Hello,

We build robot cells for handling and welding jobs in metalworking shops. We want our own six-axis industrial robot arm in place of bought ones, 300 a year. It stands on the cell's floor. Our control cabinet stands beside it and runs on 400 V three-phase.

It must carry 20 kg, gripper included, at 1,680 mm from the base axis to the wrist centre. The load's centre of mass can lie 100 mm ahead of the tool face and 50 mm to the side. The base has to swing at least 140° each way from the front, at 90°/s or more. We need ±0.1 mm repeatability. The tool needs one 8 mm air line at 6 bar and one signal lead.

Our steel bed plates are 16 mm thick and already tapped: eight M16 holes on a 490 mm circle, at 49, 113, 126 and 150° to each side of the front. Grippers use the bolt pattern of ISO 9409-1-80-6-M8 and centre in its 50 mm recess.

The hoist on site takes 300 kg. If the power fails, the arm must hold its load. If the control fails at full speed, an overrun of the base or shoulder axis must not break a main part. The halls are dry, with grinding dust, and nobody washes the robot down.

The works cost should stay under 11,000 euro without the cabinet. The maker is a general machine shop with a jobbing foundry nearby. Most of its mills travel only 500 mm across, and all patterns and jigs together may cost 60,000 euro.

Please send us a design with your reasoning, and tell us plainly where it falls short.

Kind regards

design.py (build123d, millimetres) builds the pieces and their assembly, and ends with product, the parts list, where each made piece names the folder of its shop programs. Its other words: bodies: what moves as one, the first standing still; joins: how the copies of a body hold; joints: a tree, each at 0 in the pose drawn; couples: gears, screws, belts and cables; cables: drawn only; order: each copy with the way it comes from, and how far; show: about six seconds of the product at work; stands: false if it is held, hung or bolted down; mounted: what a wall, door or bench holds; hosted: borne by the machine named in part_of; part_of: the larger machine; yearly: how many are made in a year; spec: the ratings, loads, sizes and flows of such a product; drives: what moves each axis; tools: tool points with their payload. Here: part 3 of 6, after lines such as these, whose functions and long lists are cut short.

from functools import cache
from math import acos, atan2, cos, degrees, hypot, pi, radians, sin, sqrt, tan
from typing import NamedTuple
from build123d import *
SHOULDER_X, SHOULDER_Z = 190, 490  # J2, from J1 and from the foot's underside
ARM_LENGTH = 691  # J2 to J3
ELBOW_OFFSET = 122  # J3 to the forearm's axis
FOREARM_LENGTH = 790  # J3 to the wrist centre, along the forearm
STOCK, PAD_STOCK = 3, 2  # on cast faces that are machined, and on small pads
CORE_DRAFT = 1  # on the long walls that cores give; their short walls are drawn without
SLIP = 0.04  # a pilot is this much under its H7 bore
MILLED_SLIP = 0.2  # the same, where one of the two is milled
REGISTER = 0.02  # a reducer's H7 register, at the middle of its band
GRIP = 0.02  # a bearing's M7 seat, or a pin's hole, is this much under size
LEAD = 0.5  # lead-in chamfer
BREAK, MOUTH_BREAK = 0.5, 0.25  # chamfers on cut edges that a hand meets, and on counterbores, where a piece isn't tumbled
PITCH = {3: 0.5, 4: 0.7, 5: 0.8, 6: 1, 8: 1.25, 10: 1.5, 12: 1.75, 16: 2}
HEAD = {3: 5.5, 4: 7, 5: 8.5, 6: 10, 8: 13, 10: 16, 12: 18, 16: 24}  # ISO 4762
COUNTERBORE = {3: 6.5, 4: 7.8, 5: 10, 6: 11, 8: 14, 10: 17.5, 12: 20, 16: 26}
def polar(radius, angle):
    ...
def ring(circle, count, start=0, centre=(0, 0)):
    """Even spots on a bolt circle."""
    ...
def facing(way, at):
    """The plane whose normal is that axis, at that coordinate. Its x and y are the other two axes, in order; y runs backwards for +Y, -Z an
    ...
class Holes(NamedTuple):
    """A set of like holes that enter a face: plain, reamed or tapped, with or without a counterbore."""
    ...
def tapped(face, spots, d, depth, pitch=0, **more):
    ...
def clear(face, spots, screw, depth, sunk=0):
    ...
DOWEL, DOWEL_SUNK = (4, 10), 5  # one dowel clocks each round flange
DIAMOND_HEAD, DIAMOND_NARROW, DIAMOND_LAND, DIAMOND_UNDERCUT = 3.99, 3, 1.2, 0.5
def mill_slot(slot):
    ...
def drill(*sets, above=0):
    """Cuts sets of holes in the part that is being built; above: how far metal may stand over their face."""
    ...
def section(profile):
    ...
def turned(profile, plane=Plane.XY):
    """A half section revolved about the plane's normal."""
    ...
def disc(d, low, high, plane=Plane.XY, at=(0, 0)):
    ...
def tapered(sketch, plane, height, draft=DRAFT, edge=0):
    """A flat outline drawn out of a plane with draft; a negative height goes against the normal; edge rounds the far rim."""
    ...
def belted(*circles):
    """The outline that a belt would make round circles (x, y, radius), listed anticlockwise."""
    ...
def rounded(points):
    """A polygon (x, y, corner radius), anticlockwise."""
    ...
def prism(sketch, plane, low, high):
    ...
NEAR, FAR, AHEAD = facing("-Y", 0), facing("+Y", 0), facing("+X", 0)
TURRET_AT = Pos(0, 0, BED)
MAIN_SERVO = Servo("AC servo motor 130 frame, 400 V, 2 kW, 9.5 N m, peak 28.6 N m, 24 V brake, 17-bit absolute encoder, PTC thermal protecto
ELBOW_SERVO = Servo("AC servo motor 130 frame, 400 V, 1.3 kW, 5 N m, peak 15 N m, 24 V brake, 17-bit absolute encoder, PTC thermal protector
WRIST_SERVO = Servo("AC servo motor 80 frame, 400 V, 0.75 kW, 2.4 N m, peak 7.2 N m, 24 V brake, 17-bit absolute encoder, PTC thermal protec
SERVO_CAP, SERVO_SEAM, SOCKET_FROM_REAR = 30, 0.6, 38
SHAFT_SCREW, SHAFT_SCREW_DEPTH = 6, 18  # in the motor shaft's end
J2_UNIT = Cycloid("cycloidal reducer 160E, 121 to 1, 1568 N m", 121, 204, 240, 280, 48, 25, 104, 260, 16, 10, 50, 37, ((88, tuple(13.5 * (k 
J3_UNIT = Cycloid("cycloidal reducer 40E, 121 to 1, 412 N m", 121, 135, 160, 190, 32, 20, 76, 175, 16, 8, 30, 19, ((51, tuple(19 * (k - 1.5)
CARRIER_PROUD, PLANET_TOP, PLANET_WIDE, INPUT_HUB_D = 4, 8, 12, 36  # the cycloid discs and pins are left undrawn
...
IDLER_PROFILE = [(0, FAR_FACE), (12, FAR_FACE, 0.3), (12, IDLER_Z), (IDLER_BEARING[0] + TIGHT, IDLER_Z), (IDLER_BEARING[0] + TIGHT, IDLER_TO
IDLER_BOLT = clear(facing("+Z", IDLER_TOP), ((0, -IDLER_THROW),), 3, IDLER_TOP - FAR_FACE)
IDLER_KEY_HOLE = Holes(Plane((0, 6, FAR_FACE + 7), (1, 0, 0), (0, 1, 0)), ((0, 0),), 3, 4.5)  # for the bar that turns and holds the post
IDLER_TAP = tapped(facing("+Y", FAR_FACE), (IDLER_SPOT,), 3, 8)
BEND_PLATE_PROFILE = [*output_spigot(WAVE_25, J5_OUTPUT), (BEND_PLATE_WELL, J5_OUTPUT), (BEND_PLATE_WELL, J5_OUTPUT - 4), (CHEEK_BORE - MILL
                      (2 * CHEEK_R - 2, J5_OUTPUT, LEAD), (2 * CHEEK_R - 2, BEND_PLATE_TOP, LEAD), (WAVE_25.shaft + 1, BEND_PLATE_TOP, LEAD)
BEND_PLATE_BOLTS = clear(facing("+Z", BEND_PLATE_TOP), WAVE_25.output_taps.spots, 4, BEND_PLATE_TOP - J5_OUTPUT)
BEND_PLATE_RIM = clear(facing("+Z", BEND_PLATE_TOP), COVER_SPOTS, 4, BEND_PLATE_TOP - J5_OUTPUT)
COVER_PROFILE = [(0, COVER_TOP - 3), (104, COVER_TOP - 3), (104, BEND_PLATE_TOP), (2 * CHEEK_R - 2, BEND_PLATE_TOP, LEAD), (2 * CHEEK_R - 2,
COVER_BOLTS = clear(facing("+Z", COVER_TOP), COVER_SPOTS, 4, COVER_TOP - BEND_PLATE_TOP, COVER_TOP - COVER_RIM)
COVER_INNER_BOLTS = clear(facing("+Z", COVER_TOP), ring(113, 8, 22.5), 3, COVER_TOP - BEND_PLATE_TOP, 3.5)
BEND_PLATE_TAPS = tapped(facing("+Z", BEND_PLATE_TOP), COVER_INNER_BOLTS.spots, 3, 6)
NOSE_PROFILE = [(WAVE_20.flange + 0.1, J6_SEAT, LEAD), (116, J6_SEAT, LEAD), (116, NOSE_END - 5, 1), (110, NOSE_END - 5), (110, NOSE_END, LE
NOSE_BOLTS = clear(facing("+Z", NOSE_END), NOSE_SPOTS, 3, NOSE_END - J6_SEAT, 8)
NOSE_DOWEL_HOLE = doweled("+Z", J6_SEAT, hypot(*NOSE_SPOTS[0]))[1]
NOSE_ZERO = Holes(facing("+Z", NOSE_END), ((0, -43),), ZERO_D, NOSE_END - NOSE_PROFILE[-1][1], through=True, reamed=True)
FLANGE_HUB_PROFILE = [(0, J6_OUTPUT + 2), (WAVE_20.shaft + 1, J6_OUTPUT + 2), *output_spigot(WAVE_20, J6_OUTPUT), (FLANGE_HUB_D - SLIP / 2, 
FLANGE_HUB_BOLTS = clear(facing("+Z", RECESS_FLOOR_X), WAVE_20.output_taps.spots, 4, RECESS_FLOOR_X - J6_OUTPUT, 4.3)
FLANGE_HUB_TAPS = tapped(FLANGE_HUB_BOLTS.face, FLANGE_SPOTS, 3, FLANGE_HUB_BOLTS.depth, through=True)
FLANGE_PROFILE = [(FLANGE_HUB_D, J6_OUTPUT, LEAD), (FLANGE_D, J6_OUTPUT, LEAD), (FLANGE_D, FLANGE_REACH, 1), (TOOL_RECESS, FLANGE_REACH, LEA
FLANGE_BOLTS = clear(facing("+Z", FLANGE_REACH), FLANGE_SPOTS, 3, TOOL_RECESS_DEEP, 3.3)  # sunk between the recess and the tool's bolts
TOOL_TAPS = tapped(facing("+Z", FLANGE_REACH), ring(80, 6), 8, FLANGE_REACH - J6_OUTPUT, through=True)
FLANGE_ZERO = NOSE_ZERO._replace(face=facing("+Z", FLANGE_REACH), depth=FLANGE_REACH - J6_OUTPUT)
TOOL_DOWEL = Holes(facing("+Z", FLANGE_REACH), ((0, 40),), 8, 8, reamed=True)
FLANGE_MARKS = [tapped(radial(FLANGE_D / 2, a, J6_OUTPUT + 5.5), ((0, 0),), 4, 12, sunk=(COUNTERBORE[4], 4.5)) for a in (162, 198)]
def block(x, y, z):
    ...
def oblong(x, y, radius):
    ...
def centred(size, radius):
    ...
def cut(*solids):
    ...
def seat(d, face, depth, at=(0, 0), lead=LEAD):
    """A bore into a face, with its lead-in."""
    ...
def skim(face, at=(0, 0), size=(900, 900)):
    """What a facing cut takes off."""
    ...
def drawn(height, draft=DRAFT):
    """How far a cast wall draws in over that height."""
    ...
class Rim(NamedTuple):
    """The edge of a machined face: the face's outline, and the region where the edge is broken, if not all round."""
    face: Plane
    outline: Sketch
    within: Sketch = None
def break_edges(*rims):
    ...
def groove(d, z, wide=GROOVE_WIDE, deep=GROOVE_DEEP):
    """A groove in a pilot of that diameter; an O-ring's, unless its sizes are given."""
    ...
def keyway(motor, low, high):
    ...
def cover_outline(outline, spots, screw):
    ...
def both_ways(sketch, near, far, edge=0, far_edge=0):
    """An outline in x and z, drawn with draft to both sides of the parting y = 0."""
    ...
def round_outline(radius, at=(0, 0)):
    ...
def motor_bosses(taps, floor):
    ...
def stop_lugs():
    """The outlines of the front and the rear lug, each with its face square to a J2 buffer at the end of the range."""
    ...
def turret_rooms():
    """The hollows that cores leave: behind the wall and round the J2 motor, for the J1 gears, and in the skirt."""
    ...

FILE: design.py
def turret_window(beyond=8):
    return tapered(rounded(WINDOW), facing("-Y", CHEEK_NEAR + TURRET_WALL + 2), TURRET_WALL + 2 + beyond, 1.2) - disc(2 * DRUM_R + 6, 0, 200, NEAR, SHOULDER)


def turret_flat(inside=0):
    return block((-TURRET_D, TURRET_D), (-TURRET_D, inside - TURRET_FLAT), (200, 400))


@cache
def turret_arch():
    """The deck, the arch and the drum, solid but for the J2 reducer's pocket."""
    with BuildPart() as arch:
        revolve(section(DECK), Axis.Z)
        cut(turret_flat())
        add(both_ways(rounded(ARCH), CHEEK_NEAR, CHEEK_FAR, 8, 3))
        add(both_ways(round_outline(DRUM_R + 2, SHOULDER), J2_SEAT - STOCK, CHEEK_FAR, 0, 3))
        loft([facing("-Y", y) * rounded([(a, TURRET_Z - STOCK), (b, TURRET_Z - STOCK), (b, top), (a, top)]).face() for y, a, b, top in NOSE], ruled=True)
        add(both_ways(rounded(TAB), -TAB_HALF, TAB_HALF, 2, 2))
        add(tapered(oblong(CROWN, (CROWN_Z - 22, CROWN_Z + STOCK), 4), NEAR, -CROWN_Y, 1.2))
        add(tapered(oblong(LIFT_BOSS, (LIFT_BOSS_Z - 34, LIFT_BOSS_Z + STOCK), 4), NEAR, -LIFT_BOSS_Y, 1.2))
        add(tapered(oblong(FOOT_PAD[0], (FOOT_PAD_Z - 26, FOOT_PAD_Z + STOCK), 3), facing("-Y", FOOT_PAD[1][1]), FOOT_PAD[1][1] - FOOT_PAD[1][0], 1.2))
        add(tapered(oblong(STOP_BOSS[0], (TURRET_Z - STOCK, STOP_BOSS[2]), 3), NEAR, -STOP_BOSS[1], 1.2))
        for lug, end in zip(stop_lugs(), LUG_Y):
            root = facing("-Y", CHEEK_NEAR + TURRET_WALL)
            add(tapered(lug, root, CHEEK_NEAR + TURRET_WALL - J2_SEAT - 1, 1.2))
            add(tapered(lug - round_outline(LUG_CLEAR, SHOULDER), root, CHEEK_NEAR + TURRET_WALL - end, 1.2))
        cut(tapered(round_outline(J2_UNIT.body / 2 - STOCK + 1, SHOULDER), facing("-Y", J2_SEAT - STOCK), J2_SEAT - STOCK - J2_FLOOR, 2, 5))
        add(motor_bosses(J2_MOTOR_TAPS, J2_FLOOR))
    return arch.part


def stool_outline():
    return Pos(0, J1_CENTRES) * centred((J1_PAD, J1_PAD), 18)


@cache
def turret_casting():
    behind, shroud, *gear_rooms = turret_rooms()
    with BuildPart() as turret:
        add(turret_arch())
        cut(behind, shroud, turret_window())
        add(Pos(0, J1_CENTRES) * turned([(0, 291), (82, 291, -6), (84, J1_PAD_LOW - 12), (J1_PAD - 8, J1_PAD_LOW + 6), (0, J1_PAD_LOW + 6)]))  # the J1 motor's stool
        add(tapered(stool_outline(), facing("+Z", J1_MOTOR_Z + STOCK), J1_PAD_LOW + 5 - J1_MOTOR_Z - STOCK, CORE_DRAFT))
        cut(*gear_rooms)
    return turret.part


J2_MOTOR_SEAT_D, J2_PILOT_DEEP = 216, 33


def turret_rims():
    """The deck's underside short of the nose, the drum's seat short of the front lug, the stool, the crown and the lifting boss."""
    with BuildSketch() as deck:
        Circle(TURRET_D / 2)
        split(bisect_by=facing("+Y", TURRET_FLAT), keep=Keep.BOTTOM)
        fillet(deck.vertices().group_by(Axis.Y)[-1], 5)
    nose = oblong((NOSE[1][2] + 8, TURRET_D), (-STOP_BOSS[1] - 4, TURRET_D), 1)
    drum, lug = round_outline(DRUM_R + 2 - drawn(-J2_SEAT), SHOULDER), offset(stop_lugs()[0] - round_outline(LUG_CLEAR, SHOULDER), 10, mode=Mode.PRIVATE)
    boss = lambda x, y: rounded([(x[0], 0, 1), (x[0] + drawn(-y, 1.2), y, 1), (x[1] - drawn(-y, 1.2), y, 1), (x[1], 0, 1)])
    return (Rim(facing("-Z", TURRET_Z), deck.sketch, round_outline(TURRET_D) - nose), Rim(J2_TAPS.face, drum, round_outline(TURRET_D, SHOULDER) - lug),
            Rim(J1_MOTOR_TAPS.face, stool_outline()), Rim(ZERO_TAPS.face, boss(CROWN, CROWN_Y)), Rim(LIFT_TAPS[1].face, boss(LIFT_BOSS, LIFT_BOSS_Y)))

def make_turret():
    with BuildPart() as turret:
        add(turret_casting())
        cut(skim(facing("-Z", TURRET_Z)), *[seat(d, facing("-Z", low), z - low) for (d, z), low in zip(TURRET_BORES, (TURRET_Z, J1_SEAT, GEAR_ROOM[4][1], TURRET_BORES[2][1]))])
        cut(disc(2 * DRUM_R, -J2_SEAT, -J2_SEAT + 2 * STOCK, NEAR, SHOULDER), seat(J2_UNIT.body + REGISTER, facing("-Y", J2_SEAT), J2_PILOT_DEEP, SHOULDER, 1))
        cut(disc(J2_MOTOR_SEAT_D, 0, -J2_MOTOR_Y, NEAR, SHOULDER), seat(MAIN_SERVO.pilot, facing("+Y", J2_MOTOR_Y), J2_MOTOR_Y - J2_FLOOR, (SHOULDER_X, -SHOULDER_Z)))
        cut(skim(facing("+Z", J1_MOTOR_Z), (0, J1_CENTRES), (J1_PAD + 2, J1_PAD + 2)), seat(MAIN_SERVO.pilot, facing("+Z", J1_MOTOR_Z), 8, (0, J1_CENTRES)))
        cut(skim(facing("+Z", CROWN_Z), (SHOULDER_X, 0), (200, 200)), skim(FOOT_TAPS.face, (sum(FOOT_PAD[0]) / 2, FOOT_PAD[1][0]), (40, 2 * FOOT_FACED)))
        cut(skim(LIFT_TAPS[1].face, LIFT_TAPS[1].spots[0], (50, 60)))
        drill(J1_TAPS, J2_TAPS, J1_MOTOR_TAPS, J2_MOTOR_TAPS, STOP_TAPS, TURRET_POST_TAP, NOSE_STOP_TAPS, ZERO_TAPS, *LIFT_TAPS, FOOT_TAPS, J1_GREASE, J1_VENT, J2_GREASE, TAB_HOLE, DRUM_TOOLING, DECK_TOOLING)
        break_edges(*turret_rims())
    return turret.part


def angle_section(foot, upright):
    """A bent sheet seen from its end: the foot lies on z = 0 toward -x, the upright's outer face is x = 0."""
    return rounded([(-foot, 0), (0, 0, BEND_R + SHEET), (0, upright), (-SHEET, upright), (-SHEET, SHEET, BEND_R), (-foot, SHEET)])


ZERO_FOOT, ZERO_EYE = ZERO_PLATE[1] + 8, Holes(AHEAD, ((0, ZERO_EYE_Z),), ZERO_D, SHEET, through=True, reamed=True)
ZERO_HOLES = clear(facing("+Z", SHEET), tuple((-ZERO_FOOT + ZERO_PLATE[1] / 2, x - SHOULDER_X) for x, y in ZERO_TAPS.spots), 5, SHEET)


def make_zero_bracket():
    with BuildPart() as bracket:
        add(prism(angle_section(ZERO_FOOT, ZERO_TAB[1]), NEAR, -ZERO_TAB[0] / 2, ZERO_TAB[0] / 2))
        add(prism(oblong((-ZERO_FOOT, -ZERO_FOOT + ZERO_PLATE[1]), (-ZERO_PLATE[0] / 2, ZERO_PLATE[0] / 2), 2), Plane.XY, 0, SHEET))
        drill(ZERO_HOLES, ZERO_EYE)
    return bracket.part


STAND_AT = TURRET_AT * Pos(FITTING_FLANGE, FITTING_CORNER.Y, FOOT_PAD_Z) * Rot(0, 0, 180)
STAND_AXIS, STAND_FOOT, STAND_Y = FITTING_CORNER.Z - FOOT_PAD_Z, 28, (-FITTING_SQUARE / 2, 10, 44)  # the plate spans all of STAND_Y, the foot its last two
STAND_HOLES = clear(facing("+Z", SHEET), tuple((FITTING_FLANGE - x, FITTING_CORNER.Y - y) for x, y in FOOT_TAPS.spots), 5, SHEET)
STAND_BOLTS = clear(facing("-X", -SHEET), tuple((u, v - STAND_AXIS) for u, v in FITTING_SPOTS), 4, SHEET)
STAND_WAY, STAND_PLATE_LOW = Holes(AHEAD, ((0, STAND_AXIS),), CONDUIT_D + 2, SHEET, through=True), 12
STAND_TOP = STAND_AXIS + FITTING_SQUARE / 2


def make_fitting_bracket():
    with BuildPart() as bracket:
        add(prism(angle_section(STAND_FOOT, STAND_PLATE_LOW), NEAR, -STAND_Y[2], -STAND_Y[1]))
        add(prism(rounded([(STAND_Y[0], STAND_PLATE_LOW, 3), (STAND_Y[2], STAND_PLATE_LOW), (STAND_Y[2], STAND_TOP, 3), (STAND_Y[0], STAND_TOP, 3)]), AHEAD, -SHEET, 0))
        drill(STAND_HOLES, STAND_BOLTS, STAND_WAY)
    return bracket.part


# ================================================================ lower arm
def arm_outline(inside=0, sides=ARM_SIDES):
    """Two hubs joined by a hollow front and a flatter rear edge."""
    hubs, touch = [Vector(0, 0), Vector(ARM_LENGTH, 0)], []
    with BuildSketch() as outline:
        with BuildLine():
            for side, radius in zip((-1, 1), sides):
                far = [radius + r for r in ARM_HUBS]
                x = (far[0] ** 2 - far[1] ** 2 + ARM_LENGTH**2) / (2 * ARM_LENGTH)
                centre = Vector(x, side * sqrt(far[0] ** 2 - x**2))
                touch.append([hub + (centre - hub).normalized() * (r - inside) for hub, r in zip(hubs, ARM_HUBS)])
                RadiusArc(*touch[-1], -side * (radius + inside))
            ThreePointArc(touch[0][0], (-ARM_HUBS[0] + inside, 0), touch[1][0])
            ThreePointArc(touch[0][1], (ARM_LENGTH + ARM_HUBS[1] - inside, 0), touch[1][1])
        make_face()
    return outline.sketch


def arm_reliefs(more=0):
    """The back is cut away round each reducer."""
    floors = [face - CARRIER_RECESS - STOCK + more for x, unit, face in HUBS]
    ends = tapered(oblong((-200, RELIEF_END + more), (-200, 200), 5), facing("+Z", ARM_BACK - 5), floors[0] - ARM_BACK + 5, 10)
    return [ends, *[Pos(x, 0) * turned([(0, ARM_BACK - 5), (2 * (r + more + 10), ARM_BACK - 5), (2 * (r + more), floor, -3), (0, floor)]) for x, floor, r in zip((0, ARM_LENGTH), floors, RELIEF_R)]]


def hatch_outline(more=0):
    with BuildSketch() as outline:
        SlotCenterToCenter(HATCH_LONG, HATCH_WIDE + 2 * more)
    return outline.sketch


def arm_room():
    parting = facing("+Z", ARM_PARTING)
    with BuildPart() as room:
        add(tapered(arm_outline(ARM_WALL), parting, ARM_FACE - ARM_WALL - ARM_PARTING, edge=4))
        add(tapered(arm_outline(ARM_WALL), parting, ARM_BACK + ARM_WALL - ARM_PARTING, edge=4))
        cut(*arm_reliefs(ARM_WALL + STOCK), *[disc(2 * (r + 10), ARM_BACK, ARM_FACE, at=(x, 0)) for x, r in zip((0, ARM_LENGTH), RECESS_R)])
        cut(block((-200, 30), (-200, 200), (0, 300)), block((ARM_LENGTH - 30, 900), (-200, 200), (0, 300)))
        cut(*[disc(16, ARM_FACE - 18, ARM_FACE, at=spot) for spot in HOLDER_TAPS.spots])
        cut(*[block((x - 6, x + 6), sorted((y + side * 27, -side * 200)), (0, 300)) for x, y, side in J2_BUFFERS])  # a rib ties both walls over each striker
        for spot in HATCH_HOLES:
            add(disc(HATCH_WIDE, -ARM_WALL - 6, STOCK, HATCH_FACE, spot))
    return room.part


@cache
def lower_arm_blank():
    parting = facing("+Z", ARM_PARTING)
    with BuildPart() as arm:
        add(tapered(arm_outline(), parting, ARM_FACE - ARM_PARTING, edge=ARM_EDGE))
        add(tapered(arm_outline(), parting, ARM_BACK - ARM_PARTING, edge=ARM_EDGE))
        cut(*arm_reliefs())
        for x, radius in zip((0, ARM_LENGTH), RECESS_R):
            cut(tapered(round_outline(radius, (x, 0)), facing("+Z", ARM_FACE), RECESS_FLOOR - ARM_FACE, RECESS_DRAFT, 2))
        for spot in HOLDER_SPOTS:
            add(tapered(Pos(spot) * centred(HOLDER_PAD, 6), facing("+Z", ARM_FACE - 4), HOLDER_Z - ARM_FACE + 4 + PAD_STOCK, 3))
        add(tapered(hatch_outline(HATCH_RIM + 1), HATCH_FACE.offset(-4), 4 + STOCK, 8))
        for ((x0, x1), (y0, y1)), (x, y, side) in zip(STRIKERS, J2_BUFFERS):  # with stock on the buffer's seat
            add(tapered(oblong((x0 - 1, x1 + 1), (-y1 - 2.5 - 1.5 * side, 2.5 - 1.5 * side - y0), 3), facing("-Z", STRIKER_ROOT), STRIKER_ROOT - STRIKER_END + PAD_STOCK))
    return arm.part


def arm_rims():
    """The backs of both hubs, the hatch where the rear striker leaves room, the strikers' ends, and the holders' pads."""
    backs = [face - CARRIER_RECESS for x, unit, face in HUBS]
    hubs = [Rim(facing("-Z", z), arm_outline(drawn(ARM_PARTING - z), ARM_SIDES[::-1]), round_outline(r + STOCK, (x - 16 * side, 0)))
            for z, x, r, side in zip(backs, (0, ARM_LENGTH), RELIEF_R, (1, -1))]
    hatch = Rim(HATCH_FACE, hatch_outline(HATCH_RIM + 1 - drawn(4, 8)), round_outline(HATCH_LONG) - round_outline(16, (STRIKERS[1][0][1] - HATCH[0], HATCH[1] - STRIKERS[1][1][1])))
    less = drawn(STRIKER_ROOT - STRIKER_END) - 1
    strikers = [Rim(facing("-Z", STRIKER_END), oblong((x0 + less, x1 - less), (less * (side < 0) - y1, -y0 - less * (side > 0)), 1)) for ((x0, x1), (y0, y1)), (x, y, side) in zip(STRIKERS, J2_BUFFERS)]
    pads = [Rim(HOLDER_TAPS.face, offset(Pos(spot) * centred(HOLDER_PAD, 6), -drawn(HOLDER_Z - ARM_FACE + 4, 3), mode=Mode.PRIVATE)) for spot in HOLDER_SPOTS]
    return hubs, [hatch], strikers, pads


def buffer_seats():
    """What is milled off each striker for its buffer."""
    outline = lambda y, side: rounded([(y, 0), (y + side * 10, 0), (y + side * 10, STRIKER_SEAT_Z), (y, STRIKER_SEAT_Z, STRIKER_FILLET)][::side])
    return [prism(outline(y, side), AHEAD, x0 - 3, x1 + 3) for ((x0, x1), ys), (x, y, side) in zip(STRIKERS, J2_BUFFERS)]


def make_lower_arm():
    with BuildPart() as arm:
        add(lower_arm_blank())
        cut(arm_room())
        for (x, unit, face), radius in zip(HUBS, RELIEF_R):
            back = face - CARRIER_RECESS
            cut(disc(2 * radius - 4, back - 3 * STOCK, back, at=(x, 0)), seat(unit.face, facing("-Z", back), CARRIER_RECESS, (x, 0)))
        cut(skim(facing("+Z", HOLDER_Z), (ARM_LENGTH / 2, 0)), prism(hatch_outline(HATCH_RIM + 3), HATCH_FACE, 0, 3 * STOCK))
        cut(skim(facing("-Z", STRIKER_END)), *buffer_seats())
        drill(*HUB_BOLTS[0], *HUB_BOLTS[1], *ARM_GREASE, *ARM_ZEROS, *J2_BUFFER_TAPS, HOLDER_TAPS, HATCH_TAPS, ARM_TOOLING)
        break_edges(*[rim for rims in arm_rims() for rim in rims])
    return arm.part


def arm_cover_outline():
    return cover_outline(hatch_outline(HATCH_RIM - 1), HATCH_SPOTS, 5)


def arm_cover_rim():
    return Rim(facing("+Z", HATCH_THICK), hatch_outline(HATCH_RIM - 1))


def make_arm_cover():
    with BuildPart() as cover:
        extrude(arm_cover_outline(), HATCH_THICK)
        break_edges(arm_cover_rim())
    return cover.part


# ================================================================ elbow
def case_outline(radius):
    return belted(*[(*spot, radius) for spot in MOTOR_SPOTS.values()])


def plate_outline():
    """The belt case's outline, cut back on the near side where the housing's cheek passes."""
    with BuildSketch() as outline:
        add(case_outline(CASE_R))
        add(oblong((-100, PLATE_SIDE), (-100, PLATE_NOTCH), 10), mode=Mode.SUBTRACT)
    return outline.sketch


def case_slope(inside=0):
    """Takes the front off the belt case above the J5 belt."""
    (x0, z0), (x1, z1) = CASE_SLOPE
    return Pos(-inside, 0, -inside) * prism(rounded([(2 * x0 - x1, 2 * z0 - z1), (2 * x1 - x0, 2 * z1 - z0), (220, 2 * z1 - z0), (220, 2 * z0 - z1)]), NEAR, -200, 200)


def belt_case(radius, front):
    return tapered(case_outline(radius), facing("+X", CASE_X - STOCK), front - CASE_X + STOCK, CORE_DRAFT)


def elbow_rooms():
    """The hollows that cores leave: the belt room with its bore, window and pocket, the room inside the keel with its pocket, and the J3 motor's bore."""
    belts = belt_case(CASE_ROOM_R, ROOM_FRONT) - case_slope(7) + disc(COLLAR_PILOT - 2 * STOCK, ROOM_FRONT - 1, ELBOW_FRONT + STOCK, AHEAD)
    window = prism(centred(BELT_WINDOW, 8), BELT_HATCH_FACE, CASE_ROOM_R - CASE_R - 2, 0)
    low, high = (tapered(rounded(outline), facing("-Y", start), start - SIDE_Y - 10, CORE_DRAFT) for outline, start in zip(SIDE_POCKETS, (SIDE_BACK + 1, -20)))
    keel = tapered(rounded(KEEL_ROOM), facing("-Y", CHEEK_FAR), CHEEK_FAR - SIDE_BACK, CORE_DRAFT) - belt_case(CASE_R, CASE_FRONT)
    return belts + window + high, keel + low, disc(ELBOW_SERVO.pilot - 2 * STOCK, -J3_MOTOR_Y - STOCK, -J3_FLOOR, NEAR, J3_AT)


@cache
def elbow_cheek():
    """The bevelled side and the drum of the J3 reducer, with the reducer's pocket."""
    (x0, z0), (x1, z1) = SIDE_CREASE
    along = Vector(x1 - x0, 0, z1 - z0).normalized()
    bevel = Plane((x0, SIDE_Y, z0), along, Vector(0, -1, 0).rotate(Axis((0, 0, 0), along), -SIDE_BEVEL))
    with BuildPart() as cheek:
        add(tapered(rounded(SIDE), facing("-Y", SIDE_BACK), SIDE_BACK - SIDE_Y, edge=4))
        split(bisect_by=bevel, keep=Keep.BOTTOM)
        add(tapered(round_outline(J3_DRUM_R + 1, J3_AT), facing("-Y", SIDE_BACK), SIDE_BACK - J3_SEAT + STOCK, 1.5))
        add(tapered(belted((*ring(2 * J3_DRUM_R - 8, 1, J3_ZERO_TURN - 90, J3_AT)[0], ELBOW_ZERO_R), (*ELBOW_ZERO_SPOT, ELBOW_ZERO_R)), facing("-Y", SIDE_BACK), SIDE_BACK - J3_SEAT + STOCK, 1.5))
        cut(tapered(round_outline(J3_UNIT.body / 2 - STOCK + 1, J3_AT), facing("-Y", J3_SEAT - STOCK), J3_SEAT - STOCK - J3_FLOOR, 2, 3))
        add(motor_bosses(J3_MOTOR_TAPS, J3_FLOOR))
    return cheek.part


def motor_pad():
    return tapered(oblong(*J3_PAD, 12) & round_outline(J3_DRUM_R - 4, J3_AT), facing("-Y", SIDE_BACK - 2), SIDE_BACK - J3_MOTOR_Y - STOCK - 2)


@cache
def elbow_casting():
    with BuildPart() as elbow:
        add(elbow_cheek())
        add(motor_pad())
        add(belt_case(CASE_R, CASE_FRONT) - case_slope())
        add(disc(COLLAR_D, ROOM_FRONT - 6, ELBOW_FRONT + STOCK, AHEAD))
        add(tapered(rounded(KEEL), facing("-Y", SIDE_BACK), SIDE_BACK - CHEEK_FAR, 1.2) - prism(case_outline(CASE_R - 5), AHEAD, PLATE_X, CASE_FRONT))
        add(tapered(oblong((SHELF[0] - 1, SIDE_FRONT - 0.5), (40, SHELF_Z + STOCK), 3), facing("-Y", -50), -50 - SHELF_Y[0], 1.2))
        cut(*elbow_rooms())
    return elbow.part


J3_PILOT_DEEP = 26


def elbow_rims():
    """The drum's seat short of the zero rib, and the collar's seat."""
    drum = round_outline(J3_DRUM_R + 1 - drawn(SIDE_BACK - J3_SEAT, 1.5), J3_AT)
    rib = round_outline(ELBOW_ZERO_R + 1, ring(2 * J3_DRUM_R, 1, J3_ZERO_TURN - 90, J3_AT)[0])
    return Rim(J3_TAPS.face, drum, round_outline(2 * J3_DRUM_R, J3_AT) - rib), Rim(COLLAR_TAPS.face, round_outline(COLLAR_D / 2))


def make_elbow_housing():
    with BuildPart() as elbow:
        add(elbow_casting())
        cut(skim(facing("-Y", J3_SEAT)), seat(J3_UNIT.body + REGISTER, facing("-Y", J3_SEAT), J3_PILOT_DEEP, J3_AT, 1))
        cut(skim(facing("+Y", J3_MOTOR_Y), (0, ELBOW_OFFSET), (140, 180)), seat(ELBOW_SERVO.pilot, facing("+Y", J3_MOTOR_Y), J3_MOTOR_Y - J3_FLOOR, (0, ELBOW_OFFSET)))
        cut(disc(COLLAR_D + 4, ELBOW_FRONT, ELBOW_FRONT + 2 * STOCK, AHEAD), seat(COLLAR_PILOT, facing("+X", ELBOW_FRONT), ELBOW_FRONT - ROOM_FRONT))
        cut(block((PLATE_X, CASE_X), (PLATE_SIDE - 0.5, 200), (-100, 200)), block((PLATE_X, CASE_X), (-100, 200), (PLATE_NOTCH - 8, 200)))
        cut(block((SHELF[0] - 3, ELBOW_FRONT), (SHELF_Y[0] - 3, -CASE_R - 0.3), (SHELF_Z, SHELF_Z + 2 * STOCK)))
        drill(J3_TAPS, J3_MOTOR_TAPS, J3_GREASE, ELBOW_TOOLING, CASE_TOOLING, COLLAR_TAPS, COLLAR_DOWEL, CASE_TAPS, CASE_DOWELS, SHELF_TAPS, BELT_HATCH_TAPS, ELBOW_ZERO, CASE_POST_TAP, DRUM_POST_TAP)
        break_edges(*elbow_rims())
    return elbow.part


def segment_outline():
    with BuildSketch() as outline:
        Circle(SEGMENT_R[1])
        Circle(SEGMENT_R[0], mode=Mode.SUBTRACT)
        Polygon((0, 0), *[polar(2 * SEGMENT_R[1], side * SEGMENT_SPAN / 2) for side in (-1, 1)], align=None, mode=Mode.INTERSECT)
        fillet(outline.vertices(), 2)
    return outline.sketch


def make_rim_segment():
    with BuildPart() as segment:
        extrude(segment_outline(), SEGMENT_THICK)
        with BuildSketch(SEGMENT_BOLTS.face):  # notches for the heads, open to the inside
            with PolarLocations(J3_UNIT.circle / 2 - 5, 2, -SEGMENT_PITCH, 4 * SEGMENT_PITCH):
                SlotCenterToCenter(10, COUNTERBORE[J3_UNIT.screw])
        extrude(amount=SEGMENT_SUNK, mode=Mode.SUBTRACT)
        cut(block((0, 2 * SEGMENT_R[1]), (-COUNTERBORE[J3_UNIT.screw] / 2, COUNTERBORE[J3_UNIT.screw] / 2), (0, SEGMENT_SUNK)))
        drill(SEGMENT_BOLTS)
    return segment.part


def belt_hatch_outline():
    return cover_outline(centred(BELT_HATCH, 6), BELT_HATCH_TAPS.spots, 4)


def make_belt_hatch():
    with BuildPart() as hatch:
        extrude(belt_hatch_outline(), HATCH_THICK)
    return hatch.part


def make_motor_plate():
    with BuildPart() as plate:
        add(prism(plate_outline(), Plane.XY, PLATE_X, CASE_X))
        cut(*[seat(MOTOR_SEATS[axis], MOTOR_PLATE_FACE, CASE_X - PLATE_X, (y, -z)) for axis, (y, z) in MOTOR_SPOTS.items()])
        drill(MOTOR_PLATE_BOLTS, MOTOR_PLATE_DOWEL, MOTOR_PLATE_TAPS, PLATE_POST_TAP)
        mill_slot(MOTOR_PLATE_SLOT)
    return plate.part


def holder_bracket_outline():
    return cover_outline(oblong(SHELF, SHELF_Y, 3), SHELF_SPOTS, 6)


def make_holder_bracket():
    with BuildPart() as bracket:
        add(prism(holder_bracket_outline(), Plane.XY, SHELF_Z, SHELF_Z + SHELF_THICK))
        drill(SHELF_HOLDER_TAPS)
    return bracket.part


def belt_grooves(form, low, high):
    with BuildSketch() as grooves:
        with PolarLocations(form.outside / 2 - form.deep + form.groove / 2 + 1.5, form.teeth):
            SlotCenterToCenter(3, form.groove)
    return prism(grooves.sketch, Plane.XY, low, high)


def make_j4_pulley():
    with BuildPart() as pulley:
        revolve(section(J4_PULLEY_PROFILE), Axis.Z)
        cut(belt_grooves(HTD_5M, J4_TRACK, J4_TRACK + PULLEY_FACE))
        drill(J4_PULLEY_BOLTS)
    return pulley.part


def low_keyway(low, high):
    return block((0, REAR_BEARING[0] / 2 + KEY_HUB_DEEP), (-KEY[0] / 2, KEY[0] / 2), (low, high))


def make_j5_pulley():
    with BuildPart() as pulley:
        revolve(section(J5_PULLEY_PROFILE), Axis.Z)
        cut(belt_grooves(HTD_5M, J5_TRACK, J5_TRACK + PULLEY_FACE), low_keyway(J5_TRACK, J5_PULLEY_END))
        drill(J5_PULLEY_TAP)
    return pulley.part


def motor_pulley(track):
    with BuildPart() as pulley:
        revolve(section(driver_profile(track)), Axis.Z)
        cut(belt_grooves(HTD_5M, track - PLATE_X, track - PLATE_X + PULLEY_FACE), keyway(WRIST_SERVO, DRIVER_FROM, DRIVER_SEAT))
    return pulley.part


def make_j4_motor_pulley():
    return motor_pulley(J4_TRACK)


def make_j5_motor_pulley():
    return motor_pulley(J5_TRACK)

# ================================================================ forearm
def make_collar():
    with BuildPart() as collar:
        revolve(section(COLLAR_PROFILE), Axis.Z)
        drill(COLLAR_BOLTS, COLLAR_DOWEL_HOLE, J4_TAPS, HOUSING_TAPS, HOUSING_DOWEL[0])
    return collar.part


def make_bearing_housing():
    with BuildPart() as housing:
        revolve(section(HOUSING_PROFILE), Axis.Z)
        drill(HOUSING_BOLTS, HOUSING_DOWEL[1], HOUSING_ZERO, *HOUSING_GREASE)
    return housing.part


def make_bearing_spacer():
    with BuildPart() as spacer:
        revolve(section(BEARING_SPACER_PROFILE), Axis.Z)
        cut(groove(SPACER_D, SPACER_GROOVE_Z - SPACER_GROOVE[0] / 2, *SPACER_GROOVE))
        drill(*SPACER_WAYS)
    return spacer.part


def make_seal_sleeve():
    with BuildPart() as sleeve:
        revolve(section(SEAL_SLEEVE_PROFILE), Axis.Z)
    return sleeve.part


def make_output_hub():
    with BuildPart() as hub:
        revolve(section(OUTPUT_HUB_PROFILE), Axis.Z)
        drill(OUTPUT_HUB_BOLTS, OUTPUT_HUB_TAPS)
    return hub.part


def make_forearm_root():
    with BuildPart() as root:
        revolve(section(ROOT_PROFILE), Axis.Z)
        drill(ROOT_BOLTS, ROOT_TAPS, TUBE_DOWEL[0], ROOT_ZERO)
    return root.part


def make_zero_pin():
    with BuildPart() as pin:
        revolve(section(ZERO_PIN_PROFILE), Axis.Z)
        cut(block((-ZERO_SLOT[0] / 2, ZERO_SLOT[0] / 2), (-9, 9), (ZERO_PIN_PROFILE[-1][1] - ZERO_SLOT[1], ZERO_PIN_PROFILE[-1][1])))  # screwdriver slot
    return pin.part


TUBE_PROFILE = [(96, ROOT_END - 5, LEAD), (ROOT_BORE - SLIP, ROOT_END - 5, 1), (ROOT_BORE - SLIP, ROOT_END), (ROOT_D, ROOT_END, LEAD), (ROOT_D, TUBE_FLANGE, BREAK), (TUBE_SKIN[0][0], TUBE_FLANGE), *TUBE_SKIN,
                (TUBE_SKIN[-1][0], TUBE_NECK), (WRIST_D, TUBE_NECK, BREAK), (WRIST_D, TUBE_END, LEAD), (WRIST_PILOT, TUBE_END, LEAD), (WRIST_PILOT, TUBE_END - 7), (TUBE_ROOM[0][0], TUBE_END - 7), *TUBE_ROOM]


def clip_pad():
    return tapered(centred((24, 24), 5), CLIP_TAP.face.offset(-12), 12 + 2, 6)


def make_forearm_tube():
    with BuildPart() as tube:
        revolve(section(TUBE_PROFILE), Axis.Z)
        add(clip_pad())
        cut(skim(CLIP_TAP.face, size=(30, 30)))
        drill(TUBE_BOLTS, TUBE_DOWEL[1], WRIST_BOLTS, WRIST_DOWEL_HOLE, CLIP_TAP)
    return tube.part


def make_hose_clip():
    with BuildPart() as clip:
        with BuildSketch():
            with Locations((0, -4)):
                RectangleRounded(*CLIP[:2], 2)
        extrude(amount=CLIP[2])
        drill(clear(facing("+Z", CLIP[2]), ((0, 0),), 5, CLIP[2], 9), *[Holes(facing("+X", CLIP[0] / 2), (way,), d + 0.6, CLIP[0], through=True) for way, d in zip(CLIP_WAYS, (HOSE_D, LEAD_D))])
    return clip.part


def flat(d, z, long, side=1):
    """A flat for a set screw, toward +x or -x."""
    return block(sorted((side * (d / 2 - FLAT_DEEP), side * d)), (-d, d), (z - long / 2, z + long / 2))


def key_seat(z, side=1):
    """A key's pocket, toward +x or -x."""
    with BuildSketch() as outline:
        with Locations((0, z)):
            SlotOverall(KEY[2], KEY[0], rotation=90)
    return prism(outline.sketch, AHEAD, *sorted((side * (REAR_BEARING[0] / 2 - KEY_SUNK), side * REAR_BEARING[0])))


SHAFT_FLATS, FLAT_LONG = (J5_PULLEY_SCREW, FOREARM_LENGTH - BEND_MITRE.fixing), 6


def make_bend_shaft():
    with BuildPart() as shaft:
        revolve(section(SHAFT_PROFILE), Axis.Z)
        cut(*[flat(REAR_BEARING[0], z, FLAT_LONG, -1) for z in SHAFT_FLATS], *[key_seat(z) for z in SHAFT_KEYS])
    return shaft.part


ROD_PINS, CROSS_PINS = (COUPLING_PIN, FOREARM_LENGTH - ROLL_MITRE.fixing), (ROLL_MITRE.fixing, SMALL_PULLEY_PIN)
ROD_HOLES, CROSS_HOLES = [cross_pin(z, d) for z, d in zip(ROD_PINS, (ROD_BEARING[0], ROD_D))], [*[cross_pin(z, ROD_D) for z in CROSS_PINS], CAP_TAP]
CROSS_PROFILE = [(0, FOREARM_LENGTH - ROD_END), (ROD_D, FOREARM_LENGTH - ROD_END, LEAD), (ROD_D, CROSS_END, LEAD), (0, CROSS_END)]


def make_roll_rod():
    with BuildPart() as rod:
        revolve(section(ROD_PROFILE), Axis.Z)
        drill(*ROD_HOLES)
    return rod.part


def make_cross_shaft():
    with BuildPart() as shaft:
        revolve(section(CROSS_PROFILE), Axis.Z)
        drill(*CROSS_HOLES)
    return shaft.part


def make_pulley_flange():
    with BuildPart() as flange:
        revolve(section(CAP_PROFILE), Axis.Z)
    return flange.part


# ================================================================ wrist
def wrist_rooms():
    bend = turned([(0, -MITRE_ROOM_FAR), (MITRE_ROOM, -MITRE_ROOM_FAR, -3), (MITRE_ROOM, 43), (WAVE_25.body - 2 * STOCK, 43), (WAVE_25.body - 2 * STOCK, J5_SEAT + 2 * STOCK), (0, J5_SEAT + 2 * STOCK)], NEAR)
    return turned(NECK_ROOM, AHEAD), bend


@cache
def wrist_blank():
    with BuildPart() as body:
        add(turned(NECK, AHEAD))
        add(turned(HEAD_PROFILE, NEAR))
        add(tapered(round_outline(11, AIR_SPOT), Plane.XY, -AIR_BOSS - 2))
        add(tapered(round_outline(AIR_PAD_R, (AIR_FACE.origin.X, AIR_Y)), Plane.XY, AIR_PAD_TOP) - disc(8 * AIR_PAD_R, PAD_STOCK, AIR_PAD_TOP, AIR_FACE))
        add(tapered(round_outline(10, NECK_DRAIN.spots[0]), facing("-Z", -30), -NECK_DRAIN.face.origin.Z - 28, 3))
        add(tapered(oblong((-J5_LUG[0] / 2, J5_LUG[0] / 2), (J5_SEAT - J5_LUG[1], J5_SEAT + 2), 2), facing("-Z", 5 - BOSS_R), J5_ZERO_R - BOSS_R + 11, 1.2))
    return body.part


WRIST_SPIGOT, FRONT_SEAT_FROM, J5_BORE_DEEP = 5, -60, 29


def wrist_rims():
    """The rear flange, and the reducer's seat short of the zero lug."""
    lug = oblong((-J5_LUG[0] / 2 - 3, J5_LUG[0] / 2 + 3), (-2 * BOSS_R, 0), 1)
    return Rim(WRIST_TAPS.face, round_outline(NECK[2][0] / 2)), Rim(J5_TAPS.face, round_outline(BOSS_R), round_outline(2 * BOSS_R) - lug)


def make_wrist_body():
    rear = facing("-X", WRIST_FROM)
    with BuildPart() as body:
        add(wrist_blank())
        cut(*wrist_rooms())
        cut(turned([(0, WRIST_SPIGOT), (WRIST_PILOT - MILLED_SLIP, WRIST_SPIGOT, LEAD), (WRIST_PILOT - MILLED_SLIP, 0), (2 * WRIST_D, 0), (2 * WRIST_D, 20), (0, 20)], rear))
        cut(disc(FRONT_BEARING[1] - GRIP, FRONT_SEAT_FROM, FRONT_SEAT, AHEAD))
        cut(disc(CIRCLIP_GROOVE[0], CIRCLIP_X, CIRCLIP_X + CIRCLIP_GROOVE[1], AHEAD))
        cut(skim(facing("-Y", -J5_SEAT)), seat(WAVE_25.body, facing("-Y", -J5_SEAT), J5_BORE_DEEP))
        cut(disc(2 * HEAD_R + 4, HEAD_FAR, HEAD_FAR + 2 * STOCK, FAR), seat(TRUNNION_PILOT, facing("+Y", HEAD_FAR), HEAD_FAR - MITRE_ROOM_FAR))
        cut(disc(WINDOW_PLUG[3] + 2, WINDOW_X, HEAD_R + 2, AHEAD))
        cut(*[disc(PORT_SEAT_D, 0, 20, port.face, port.spots[0]) for port in (AIR_OUTLET, *MITRE_PORTS, NECK_DRAIN)], disc(AIR_SEAT_D, 0, 20, AIR_FACE, AIR_SEAT_SPOT))
        drill(WRIST_TAPS, WRIST_DOWEL, J5_TAPS, LUG_ZERO, TRUNNION_TAPS, WINDOW_TAP, AIR_INLET, AIR_OUTLET, AIR_WAY, *MITRE_PORTS, NECK_DRAIN)
        break_edges(*wrist_rims())
    return body.part


def make_bevel_spacer():
    with BuildPart() as spacer:
        revolve(section(SPACER_PROFILE), Axis.Z)
    return spacer.part


def make_bend_hub():
    with BuildPart() as hub:
        revolve(section(BEND_HUB_PROFILE), Axis.Z)
        cut(flat(BEND_MITRE.bore, BEND_MITRE.fixing, FLAT_LONG), key_seat(HUB_KEY, -1))
        drill(BEND_HUB_BOLTS)
    return hub.part


def make_roll_hub():
    with BuildPart() as hub:
        revolve(section(ROLL_HUB_PROFILE), Axis.Z)
        drill(ROLL_HUB_BOLTS, cross_pin(ROLL_MITRE.fixing, ROD_D))
    return hub.part


def fork_room():
    """What the wrist body sweeps between the cheeks."""
    sweep = turned([(0, -FAR_INNER), (2 * SWEEP_R, -FAR_INNER), (2 * SWEEP_R, -BOSS_SWEEP_Y), (2 * BOSS_SWEEP_R, -BOSS_SWEEP_Y, -3), (2 * BOSS_SWEEP_R, CHEEK_INNER, -3), (0, CHEEK_INNER)], NEAR)
    return sweep + block((0, BARREL[0][1]), (-CHEEK_INNER, BOSS_SWEEP_Y), (-BOSS_SWEEP_R, BOSS_SWEEP_R))


def strap_slope(deeper=0):
    """What lies outside the strap's sloping face."""
    (x0, y0), (x1, y1) = STRAP_SLOPE
    return Pos(0, deeper) * prism(rounded([(x0 - 10, y0 - 6), (x0 - 10, y0 - 20), (x1 + 20, y0 - 20), (x1 + 20, y1 + 12), (x1, y1), (x0, y0)]), Plane.XY, -100, 100)


def strap(more):
    return belted((0, 0, CHEEK_R + more), (STRAP_END[0], 0, STRAP_END[2] + more))


def far_cheek(less=0):
    return belted(*[(x, z, r + 2 - less) for x, z, r in LID])


@cache
def tilting_blank():
    with BuildPart() as fork:
        add(tapered(strap(1.5), facing("-Y", BOSS_SWEEP_Y - 1), J5_OUTPUT + STOCK + BOSS_SWEEP_Y - 1, 1.5))
        cut(strap_slope() - disc(2 * CHEEK_R + 1, 0, 120, NEAR))
        cut(strap_slope(PANEL_DEEP) & prism(strap(-PANEL_RIM) - round_outline(CHEEK_R + PANEL_RIM), NEAR, 0, 120))
        add(turned(BARREL, AHEAD))
        add(prism(rounded(BRIDGE), NEAR, -FAR_INNER - 1, -BOSS_SWEEP_Y))
        add(tapered(far_cheek(), facing("+Y", FAR_INNER), FAR_FACE + STOCK - FAR_INNER))
        add(Pos(LUG_X, 0) * turned([(0, LUG_Z), (2 * LUG_R, LUG_Z, -2), (2 * LUG_R + 6, -56), (2 * LUG_R + 6, -40), (0, -40)]))
        cut(fork_room())
    return fork.part


def tilting_bores():
    """Cored through both cheeks, and into the barrel."""
    return disc(CHEEK_BORE - 2 * STOCK, CHEEK_INNER, J5_OUTPUT + STOCK, NEAR), disc(CHEEK_BEARING[1] - 4 * STOCK, FAR_INNER, FAR_FACE + STOCK, FAR), disc(WAVE_20.body - 2 * STOCK, J6_SEAT - WAVE_20.depth + 2, J6_SEAT + STOCK, AHEAD)


J6_BORE_DEEP, CHEEK_SHOULDER = 27, 73


def tilting_rims():
    """The near cheek as far as the strap's slope, the far cheek, and the barrel's front."""
    near = Rim(CHEEK_TAPS.face, strap(1.5 - drawn(J5_OUTPUT + BOSS_SWEEP_Y - 1, 1.5)), oblong((-2 * CHEEK_R, CHEEK_R), (-2 * CHEEK_R, 2 * CHEEK_R), 1))
    far = Rim(LID_TAPS.face, far_cheek(drawn(FAR_FACE - FAR_INNER)), oblong((-2 * CHEEK_R, COUNTER_X + LID[1][2] - 8), (-CHEEK_R, CHEEK_R), 1))
    return near, far, Rim(J6_TAPS.face, round_outline(BARREL[2][0] / 2))


def make_tilting_housing():
    front, far = facing("+X", J6_SEAT), facing("+Y", FAR_FACE)
    with BuildPart() as fork:
        add(tilting_blank())
        cut(*tilting_bores())
        cut(skim(facing("-Y", -J5_OUTPUT)), seat(CHEEK_BORE, facing("-Y", -J5_OUTPUT), J5_OUTPUT - CHEEK_INNER))
        cut(skim(far), seat(CHEEK_BEARING[1] - GRIP, far, CHEEK_BEARING[2]), seat(CHEEK_SHOULDER, far, FAR_FACE - FAR_INNER, lead=0), seat(CARTRIDGE_D, far, FAR_FACE, (COUNTER_X, 0)))
        cut(skim(front), seat(WAVE_20.body, front, J6_BORE_DEEP), seat(J6_ROOM, front, J6_SEAT - J6_ROOM_FROM, lead=0))
        drill(CHEEK_TAPS, CHEEK_ZERO, J6_TAPS, NOSE_TAPS, NOSE_DOWEL, CARTRIDGE_TAPS, IDLER_TAP, LID_TAPS, J6_GREASE, J6_GREASE_WAY, J6_OUTLET, J6_OUTLET_WAY)
        break_edges(*tilting_rims())
    return fork.part


def make_trunnion():
    with BuildPart() as trunnion:
        revolve(section(TRUNNION_PROFILE), Axis.Z)
        cut(groove(TRUNNION_PILOT, TRUNNION_GROOVE))
        drill(TRUNNION_BOLTS)
    return trunnion.part


def make_cartridge():
    with BuildPart() as cartridge:
        revolve(section(CARTRIDGE_PROFILE), Axis.Z)
        cut(groove(CARTRIDGE_D, CARTRIDGE_GROOVE))
        drill(CARTRIDGE_BOLTS)
    return cartridge.part


def make_idler_post():
    with BuildPart() as post:
        revolve(section(IDLER_PROFILE), Axis.Z)
        drill(IDLER_BOLT, IDLER_KEY_HOLE)
    return post.part


def make_bend_plate():
    with BuildPart() as plate:
        revolve(section(BEND_PLATE_PROFILE), Axis.Z)
        drill(BEND_PLATE_BOLTS, BEND_PLATE_RIM, BEND_PLATE_TAPS)
    return plate.part


def make_wrist_cover():
    with BuildPart() as cover:
        revolve(section(COVER_PROFILE), Axis.Z)
        drill(COVER_BOLTS, COVER_INNER_BOLTS)
    return cover.part


LID_EDGE = 3


def make_belt_cover():
    with BuildPart() as cover:
        add(prism(belted(*LID), Plane.XY, FAR_FACE, LID_TOP))
        chamfer(cover.faces().sort_by(Axis.Z)[-1].edges(), LID_EDGE)
        cut(prism(belted(*LID_ROOM), Plane.XY, FAR_FACE, LID_FLOOR), disc(IDLER_ROOM, FAR_FACE, LID_FLOOR, at=IDLER_SPOT))
        drill(LID_BOLTS)
    return cover.part


def make_flange_collar():
    with BuildPart() as collar:
        revolve(section(NOSE_PROFILE), Axis.Z)
        drill(NOSE_BOLTS, NOSE_DOWEL_HOLE, NOSE_ZERO)
    return collar.part


def make_flange_hub():
    with BuildPart() as hub:
        revolve(section(FLANGE_HUB_PROFILE), Axis.Z)
        drill(FLANGE_HUB_BOLTS, FLANGE_HUB_TAPS)
    return hub.part

def make_tool_flange():
    with BuildPart() as flange:
        revolve(section(FLANGE_PROFILE), Axis.Z)
        drill(FLANGE_BOLTS, TOOL_TAPS, TOOL_DOWEL, FLANGE_ZERO, *FLANGE_MARKS)
    return flange.part


# ================================================================ bought parts
def hexagon(across):
    with BuildSketch() as outline:
        RegularPolygon(across / 2, 6, major_radius=False)
    return outline.sketch


@cache
def make_cap_screw(d, length):
    tip, key = 0.6 * min(PITCH[d], 1), {3: 2.5, 4: 3, 5: 4, 6: 5, 8: 6, 10: 8, 12: 10, 16: 14}[d]
    with BuildPart() as screw:
        revolve(section([(0, -length), (d, -length, tip), (d, 0), (HEAD[d], 0), (HEAD[d], d, d / 10), (0, d)]), Axis.Z)
        cut(prism(hexagon(key), Plane.XY, 0.45 * d, d))
    return screw.part


def make_set_screw():
    with BuildPart() as screw:
        revolve(section([(0, -5), (4, -5, 0.45), (4, 0), (0, 0)]), Axis.Z)
        cut(prism(hexagon(2), Plane.XY, -2, 0))
    return screw.part


@cache
def make_dowel(d, length):
    with BuildPart() as dowel:
        revolve(section([(0, 0), (d, 0, d / 10), (d, length, d / 10), (0, length)]), Axis.Z)
    return dowel.part


def make_diamond_pin():
    d, length = DOWEL
    land, head = sqrt(DIAMOND_HEAD ** 2 - DIAMOND_LAND ** 2) / 2, DOWEL_SUNK + DIAMOND_UNDERCUT
    with BuildPart() as pin:
        revolve(section([(0, 0), (d, 0, d / 10), (d, DOWEL_SUNK), (DIAMOND_NARROW - 0.2, DOWEL_SUNK), (DIAMOND_NARROW - 0.2, head), (DIAMOND_HEAD, head), (DIAMOND_HEAD, length, d / 10), (0, length)]), Axis.Z)
        with BuildSketch() as relief:
            Polygon((-land, DIAMOND_LAND / 2), (0, DIAMOND_NARROW / 2), (land, DIAMOND_LAND / 2), (d, DIAMOND_LAND / 2), (d, d), (-d, d), (-d, DIAMOND_LAND / 2), align=None)
            mirror(about=Plane.XZ)
        cut(prism(relief.sketch, Plane.XY, head, length))
    return pin.part


def make_key():
    with BuildPart() as key:
        with BuildSketch(AHEAD):
            SlotOverall(KEY[2] - 0.2, KEY[0] - 0.01, rotation=90)
        extrude(amount=KEY[1])
    return key.part


@cache
def make_plain_ring(bore, outside, wide):
    """A shim, washer or needle cup."""
    with BuildPart() as plain:
        revolve(section([(bore, 0), (outside, 0), (outside, wide), (bore, wide)]), Axis.Z)
    return plain.part


def make_circlip():
    outer = CIRCLIP_GROOVE[0] / 2
    eye_r, eye_x = outer - CIRCLIP_LUG + CIRCLIP_EYE, CIRCLIP_GAP / 2 + CIRCLIP_EYE
    eye_y = sqrt(eye_r**2 - eye_x**2)
    with BuildPart() as circlip:
        with BuildSketch() as outline:
            Circle(outer + CIRCLIP_BACK)
            with Locations((0, -0.2 * CIRCLIP_BACK)):
                Circle(outer - 0.8 * CIRCLIP_BACK, mode=Mode.SUBTRACT)  # the ring thins toward its lugs
            with Locations(Rot(0, 0, degrees(atan2(eye_x, eye_y))) * Pos(-CIRCLIP_GAP / 4, -outer)):
                Rectangle(2 * CIRCLIP_EYE + CIRCLIP_GAP / 2, 2 * CIRCLIP_LUG)
            mirror(about=Plane.YZ)
            Circle(outer, mode=Mode.INTERSECT)
            Rectangle(CIRCLIP_GAP, 2 * outer, align=(Align.CENTER, Align.MAX), mode=Mode.SUBTRACT)
            fillet(outline.vertices(), 0.2 * CIRCLIP_BACK)
            with Locations((-eye_x, -eye_y), (eye_x, -eye_y)):
                Circle(CIRCLIP_EYE / 2, mode=Mode.SUBTRACT)
        extrude(amount=CIRCLIP_THICK)
    return circlip.part


@cache
def make_screw_plug(size):
    d, pitch, length, collar, high, key = size
    with BuildPart() as plug:
        revolve(section([(0, -length), (d, -length, 0.6), (d, 0), (collar, 0), (collar, high, LEAD), (0, high)]), Axis.Z)
        cut(prism(hexagon(key), Plane.XY, high - 0.5 * (high + length), high))
    return plug.part


def make_o_ring(pilot):
    with BuildPart() as o_ring:
        with Locations((0, 0, GROOVE_WIDE / 2)):
            Torus(pilot / 2 - GROOVE_DEEP + CORD / 2, CORD / 2)
    return o_ring.part


def make_face_o_ring():
    with BuildPart() as o_ring:
        with Locations((0, 0, CORD / 2 - GROOVE_DEEP)):
            Torus(CARRIER_SEAL_D / 2, CORD / 2)
    return o_ring.part


def make_wave_spring():
    """Three waves, drawn a tenth further at each side than the room that it sits in."""
    bore, outside, high = WAVE_SPRING
    strip, waves, stations = 0.4, 3, 36
    rise = (high - strip) / 2 + 0.1
    with BuildPart() as spring:
        for half in (0, 180):
            angles = [half + 360 * k / stations for k in range(stations // 2 + 1)]
            loft([Rot(0, 0, a) * Pos((bore + outside) / 4, 0, high / 2 + rise * cos(radians(waves * a))) * Face.make_rect((outside - bore) / 2, strip, NEAR) for a in angles], ruled=True)
    return spring.part


@cache
def make_nut(d):
    across, high = {4: (7, 3.2), 6: (10, 5.2)}[d]
    with BuildPart() as nut:
        extrude(hexagon(across), high)
        revolve(section([(d, 0), (across, 0), (1.2 * across, 0.06 * across), (1.2 * across, high - 0.06 * across), (across, high), (d, high)]), Axis.Z, mode=Mode.INTERSECT)
    return nut.part


@cache
def make_lip_seal(size):
    """Its back lies on z = 0, and its lip looks up."""
    bore, outside, wide = size
    lip = [(0.75, wide), (0.725, 2.2), (0.23, 2.2), (0.28, wide - 1), (0.18, wide - 0.4), (-0.01, wide - 2.2), (0.17, 0)]
    with BuildPart() as seal:
        revolve(section([(outside, 0, 0.7), (outside, wide, 0.7), *[(bore + share * (outside - bore), z) for share, z in lip]]), Axis.Z)
    return seal.part


@cache
def make_bearing_ring(size, outer):
    """A sealed ball bearing; the balls and the seals go with the outer ring."""
    bore, outside, wide = size
    middle, band = (bore + outside) / 2, (outside - bore) / 2
    ball, edge = min(0.55 * band, 0.6 * wide), 0.3
    with BuildPart() as part:
        if outer:
            lips = [(middle - 0.26 * band, 0.08 * wide), (middle - 0.26 * band, 0.14 * wide), (middle + 0.36 * band, 0.14 * wide)]
            revolve(section([(middle + 0.4 * band, 0), (outside, 0, edge), (outside, wide, edge), (middle + 0.4 * band, wide), (middle + 0.4 * band, 0.92 * wide),
                             *[(d, wide - z) for d, z in lips], *lips[::-1], (middle + 0.4 * band, 0.08 * wide)]), Axis.Z)
            with Locations((0, 0, wide / 2)):
                with PolarLocations(middle / 2, min(int(pi * middle / ball / 2), 16)):
                    Sphere(ball / 2, rotation=(0, 90, 0))
        else:
            revolve(section([(bore, 0, edge), (middle - 0.34 * band, 0), (middle - 0.34 * band, wide), (bore, wide, edge)]), Axis.Z)
            with Locations((0, 0, wide / 2)):
                Torus(middle / 2, ball / 2 + 0.06, mode=Mode.SUBTRACT)
    return part.part


def make_roller_ring(outer):
    """The crossed roller bearing; its row of rollers is drawn as a ridge on the inner ring"""
    bore, outside, wide = COLLAR_BEARING
    half, gap = ROLLER_D * sqrt(0.5), 0.5 if outer else -0.5
    track = [(ROLLER_CIRCLE + gap, 0), (ROLLER_CIRCLE + gap, wide / 2 - half), (ROLLER_CIRCLE + gap + 2 * half, wide / 2), (ROLLER_CIRCLE + gap, wide / 2 + half), (ROLLER_CIRCLE + gap, wide)]
    with BuildPart() as part:
        revolve(section([*track, *[(outside if outer else bore, z, 0.8) for z in (wide, 0)]]), Axis.Z)
        if outer:  # the grease groove, and its two holes
            cut(groove(outside, wide / 2 - 1.75, 3.5, 0.8), disc(2.5, -outside, outside, AHEAD, (0, wide / 2)))
    return part.part


@cache
def make_buffer(long):
    d, stud = BUFFER_STUD
    with BuildPart() as buffer:  # urethane between a steel foot and a steel cap, drawn as one
        waist = [(BUFFER_D, BUFFER_FOOT), (BUFFER_D - 4, BUFFER_FOOT + 2), (BUFFER_D - 4, long - BUFFER_CAP - 2), (BUFFER_D, long - BUFFER_CAP)]
        revolve(section([(0, -stud), (d, -stud, 0.6), (d, 0), (BUFFER_D, 0), *waist, (BUFFER_D, long, LEAD), (0, long)]), Axis.Z)
    return buffer.part


def servo_stations(motor):
    """Along the motor: both ends of the stator, and the rear shield between it and the brake."""
    return -motor.flange - 14, -0.58 * motor.length, -0.58 * motor.length - 14


def socket_places(motor):
    return [Pos(x, motor.frame / 2 + plug.high, SOCKET_FROM_REAR + 10 - motor.length) for x, plug in zip(motor.sockets, motor.plugs)]


@cache
def make_servo_housing(motor):
    front, rear, shield = servo_stations(motor)
    with BuildSketch() as barrel:
        Rectangle(motor.frame, motor.frame)
        Rectangle(*[motor.circle - HEAD[motor.screw] - 1] * 2, rotation=45, mode=Mode.INTERSECT)
        fillet(barrel.vertices(), 4)
    with BuildPart() as housing:
        add(prism(centred((motor.frame, motor.frame), motor.frame / 13), Plane.XY, -motor.flange, 0))
        add(turned([(0, 0), (motor.pilot, 0), (motor.pilot, motor.pilot_high, LEAD), (0, motor.pilot_high)]))
        add(prism(barrel.sketch, Plane.XY, SERVO_CAP - motor.length, -motor.flange))
        add(tapered(barrel.sketch, facing("+Z", SERVO_CAP - motor.length), -SERVO_CAP, 2, 2))
        seam = barrel.sketch - offset(barrel.sketch, -SERVO_SEAM, mode=Mode.PRIVATE)  # where the encoder's cap and the front shield meet the barrel
        cut(*[prism(seam, Plane.XY, z, z + SERVO_SEAM) for z in (SERVO_CAP - motor.length, front)])
        for place, plug in zip(socket_places(motor), motor.plugs):
            half = (plug.thread + 1) / 2
            add(place * prism(centred((plug.thread + 5, 2 * plug.high - 2), 5), Plane.XY, -20, 0) + place * block((-half, half), (-plug.high - 8, 0), (-18, -2)) + place * disc(plug.thread, 0, 8))
        bore, journal = motor.frame - 14, motor.shaft + 6.1
        cut(turned([(0, motor.pilot_high), (journal, motor.pilot_high), (journal, front + 6), (bore, front + 6), (bore, rear - 6), (journal, rear - 6), (journal, shield), (bore, shield), (bore, 5 - motor.length), (0, 5 - motor.length)]))
        if motor.pilot_high > 4:
            cut(groove(motor.pilot, 1.5))
        drill(motor.bolts)
    return housing.part


@cache
def make_servo_stator(motor):
    front, rear, shield = servo_stations(motor)
    outside, bore = motor.frame - 14, motor.frame / 2 + 1
    with BuildPart() as stator:
        revolve(section([(bore, rear + 8), (bore + 6, rear + 8), (bore + 6, rear, 2), (outside - 8, rear, 2), (outside - 8, rear + 8), (outside, rear + 8), (outside, front - 8), (outside - 8, front - 8), (outside - 8, front, 2),
                         (bore + 6, front, 2), (bore + 6, front - 8), (bore, front - 8)]), Axis.Z)
    return stator.part


@cache
def make_servo_rotor(motor):
    front, rear, shield = servo_stations(motor)
    journal, shoulder, end = motor.shaft + 6, motor.pilot_high + 1, 12 - motor.length
    with BuildPart() as rotor:
        revolve(section([(0, end), (9, end), (9, shield - 32), (journal, shield - 32), (journal, rear - 5.9), (journal + 6, rear - 5.9), (journal + 6, rear + 8), (motor.frame / 2, rear + 8), (motor.frame / 2, front - 8), (journal + 6, front - 8),
                         (journal + 6, front + 5.9), (journal, front + 5.9), (journal, shoulder), (motor.shaft - 0.02, shoulder), (motor.shaft - 0.02, motor.shaft_long, LEAD), (0, motor.shaft_long)]), Axis.Z)
        with BuildSketch(AHEAD):  # key, DIN 6885 A
            with Locations((0, (shoulder + motor.shaft_long) / 2 - 1)):
                SlotOverall(motor.shaft_long - shoulder - 8, motor.key - 0.03, rotation=90)
        extrude(amount=motor.shaft / 2 + 2.4)
        drill(shaft_tap(motor))
    return rotor.part


def shaft_tap(motor):
    return tapped(facing("+Z", motor.shaft_long), ((0, 0),), SHAFT_SCREW, SHAFT_SCREW_DEPTH)


@cache
def make_servo_brake(motor):
    shield, outside, bore = servo_stations(motor)[2], motor.frame - 20, motor.shaft + 7
    with BuildPart() as brake:
        revolve(section([(bore, shield), (outside, shield), (outside, shield - 18), (outside - 8, shield - 18), (outside - 8, shield - 24), (outside, shield - 24), (outside, shield - 29, 1), (bore, shield - 29)]), Axis.Z)
    return brake.part


@cache
def make_servo_encoder(motor):
    low = 5 - motor.length
    with BuildPart() as encoder:
        revolve(section([(10, low), (38, low), (38, low + 13), (48, low + 13), (48, low + 14.6), (10, low + 14.6)]), Axis.Z)
    return encoder.part


@cache
def make_motor_plug(size):
    d, long = size.d, size.long
    with BuildPart() as plug:
        revolve(section([(size.thread, 0), (d + 1, 0, 1), (d + 1, 13, 1), (d - 2, 13), (d - 2, 16), (d, 16, LEAD), (d, long - 12, LEAD), (d - 4, long - 12), (d - 4, long, 1),
                         (size.entry, long), (size.entry, long - 14), (0, long - 14), (0, 9), (size.thread, 9)]), Axis.Z)
        add(prism(hexagon(d - 2) - round_outline(size.entry / 2), Plane.XY, long - 10, long - 2))
    return plug.part


def make_cycloid_case(unit):
    low, bore = -unit.flange_from - unit.flange_thick, unit.face + 0.6
    with BuildPart() as case:
        revolve(section([(bore, -unit.length), (unit.body, -unit.length, 1), (unit.body, low), (unit.flange, low, 1), (unit.flange, -unit.flange_from, 1), (unit.body, -unit.flange_from), (unit.body, -CARRIER_PROUD, 1), (bore, -CARRIER_PROUD),
                         (bore, -unit.flange_from - 4), (bore - 16, -unit.flange_from - 4), (bore - 16, low - 2), (bore, low - 2)]), Axis.Z)
        cut(groove(unit.body, low - 9))
        drill(unit.bolts)
    return case.part
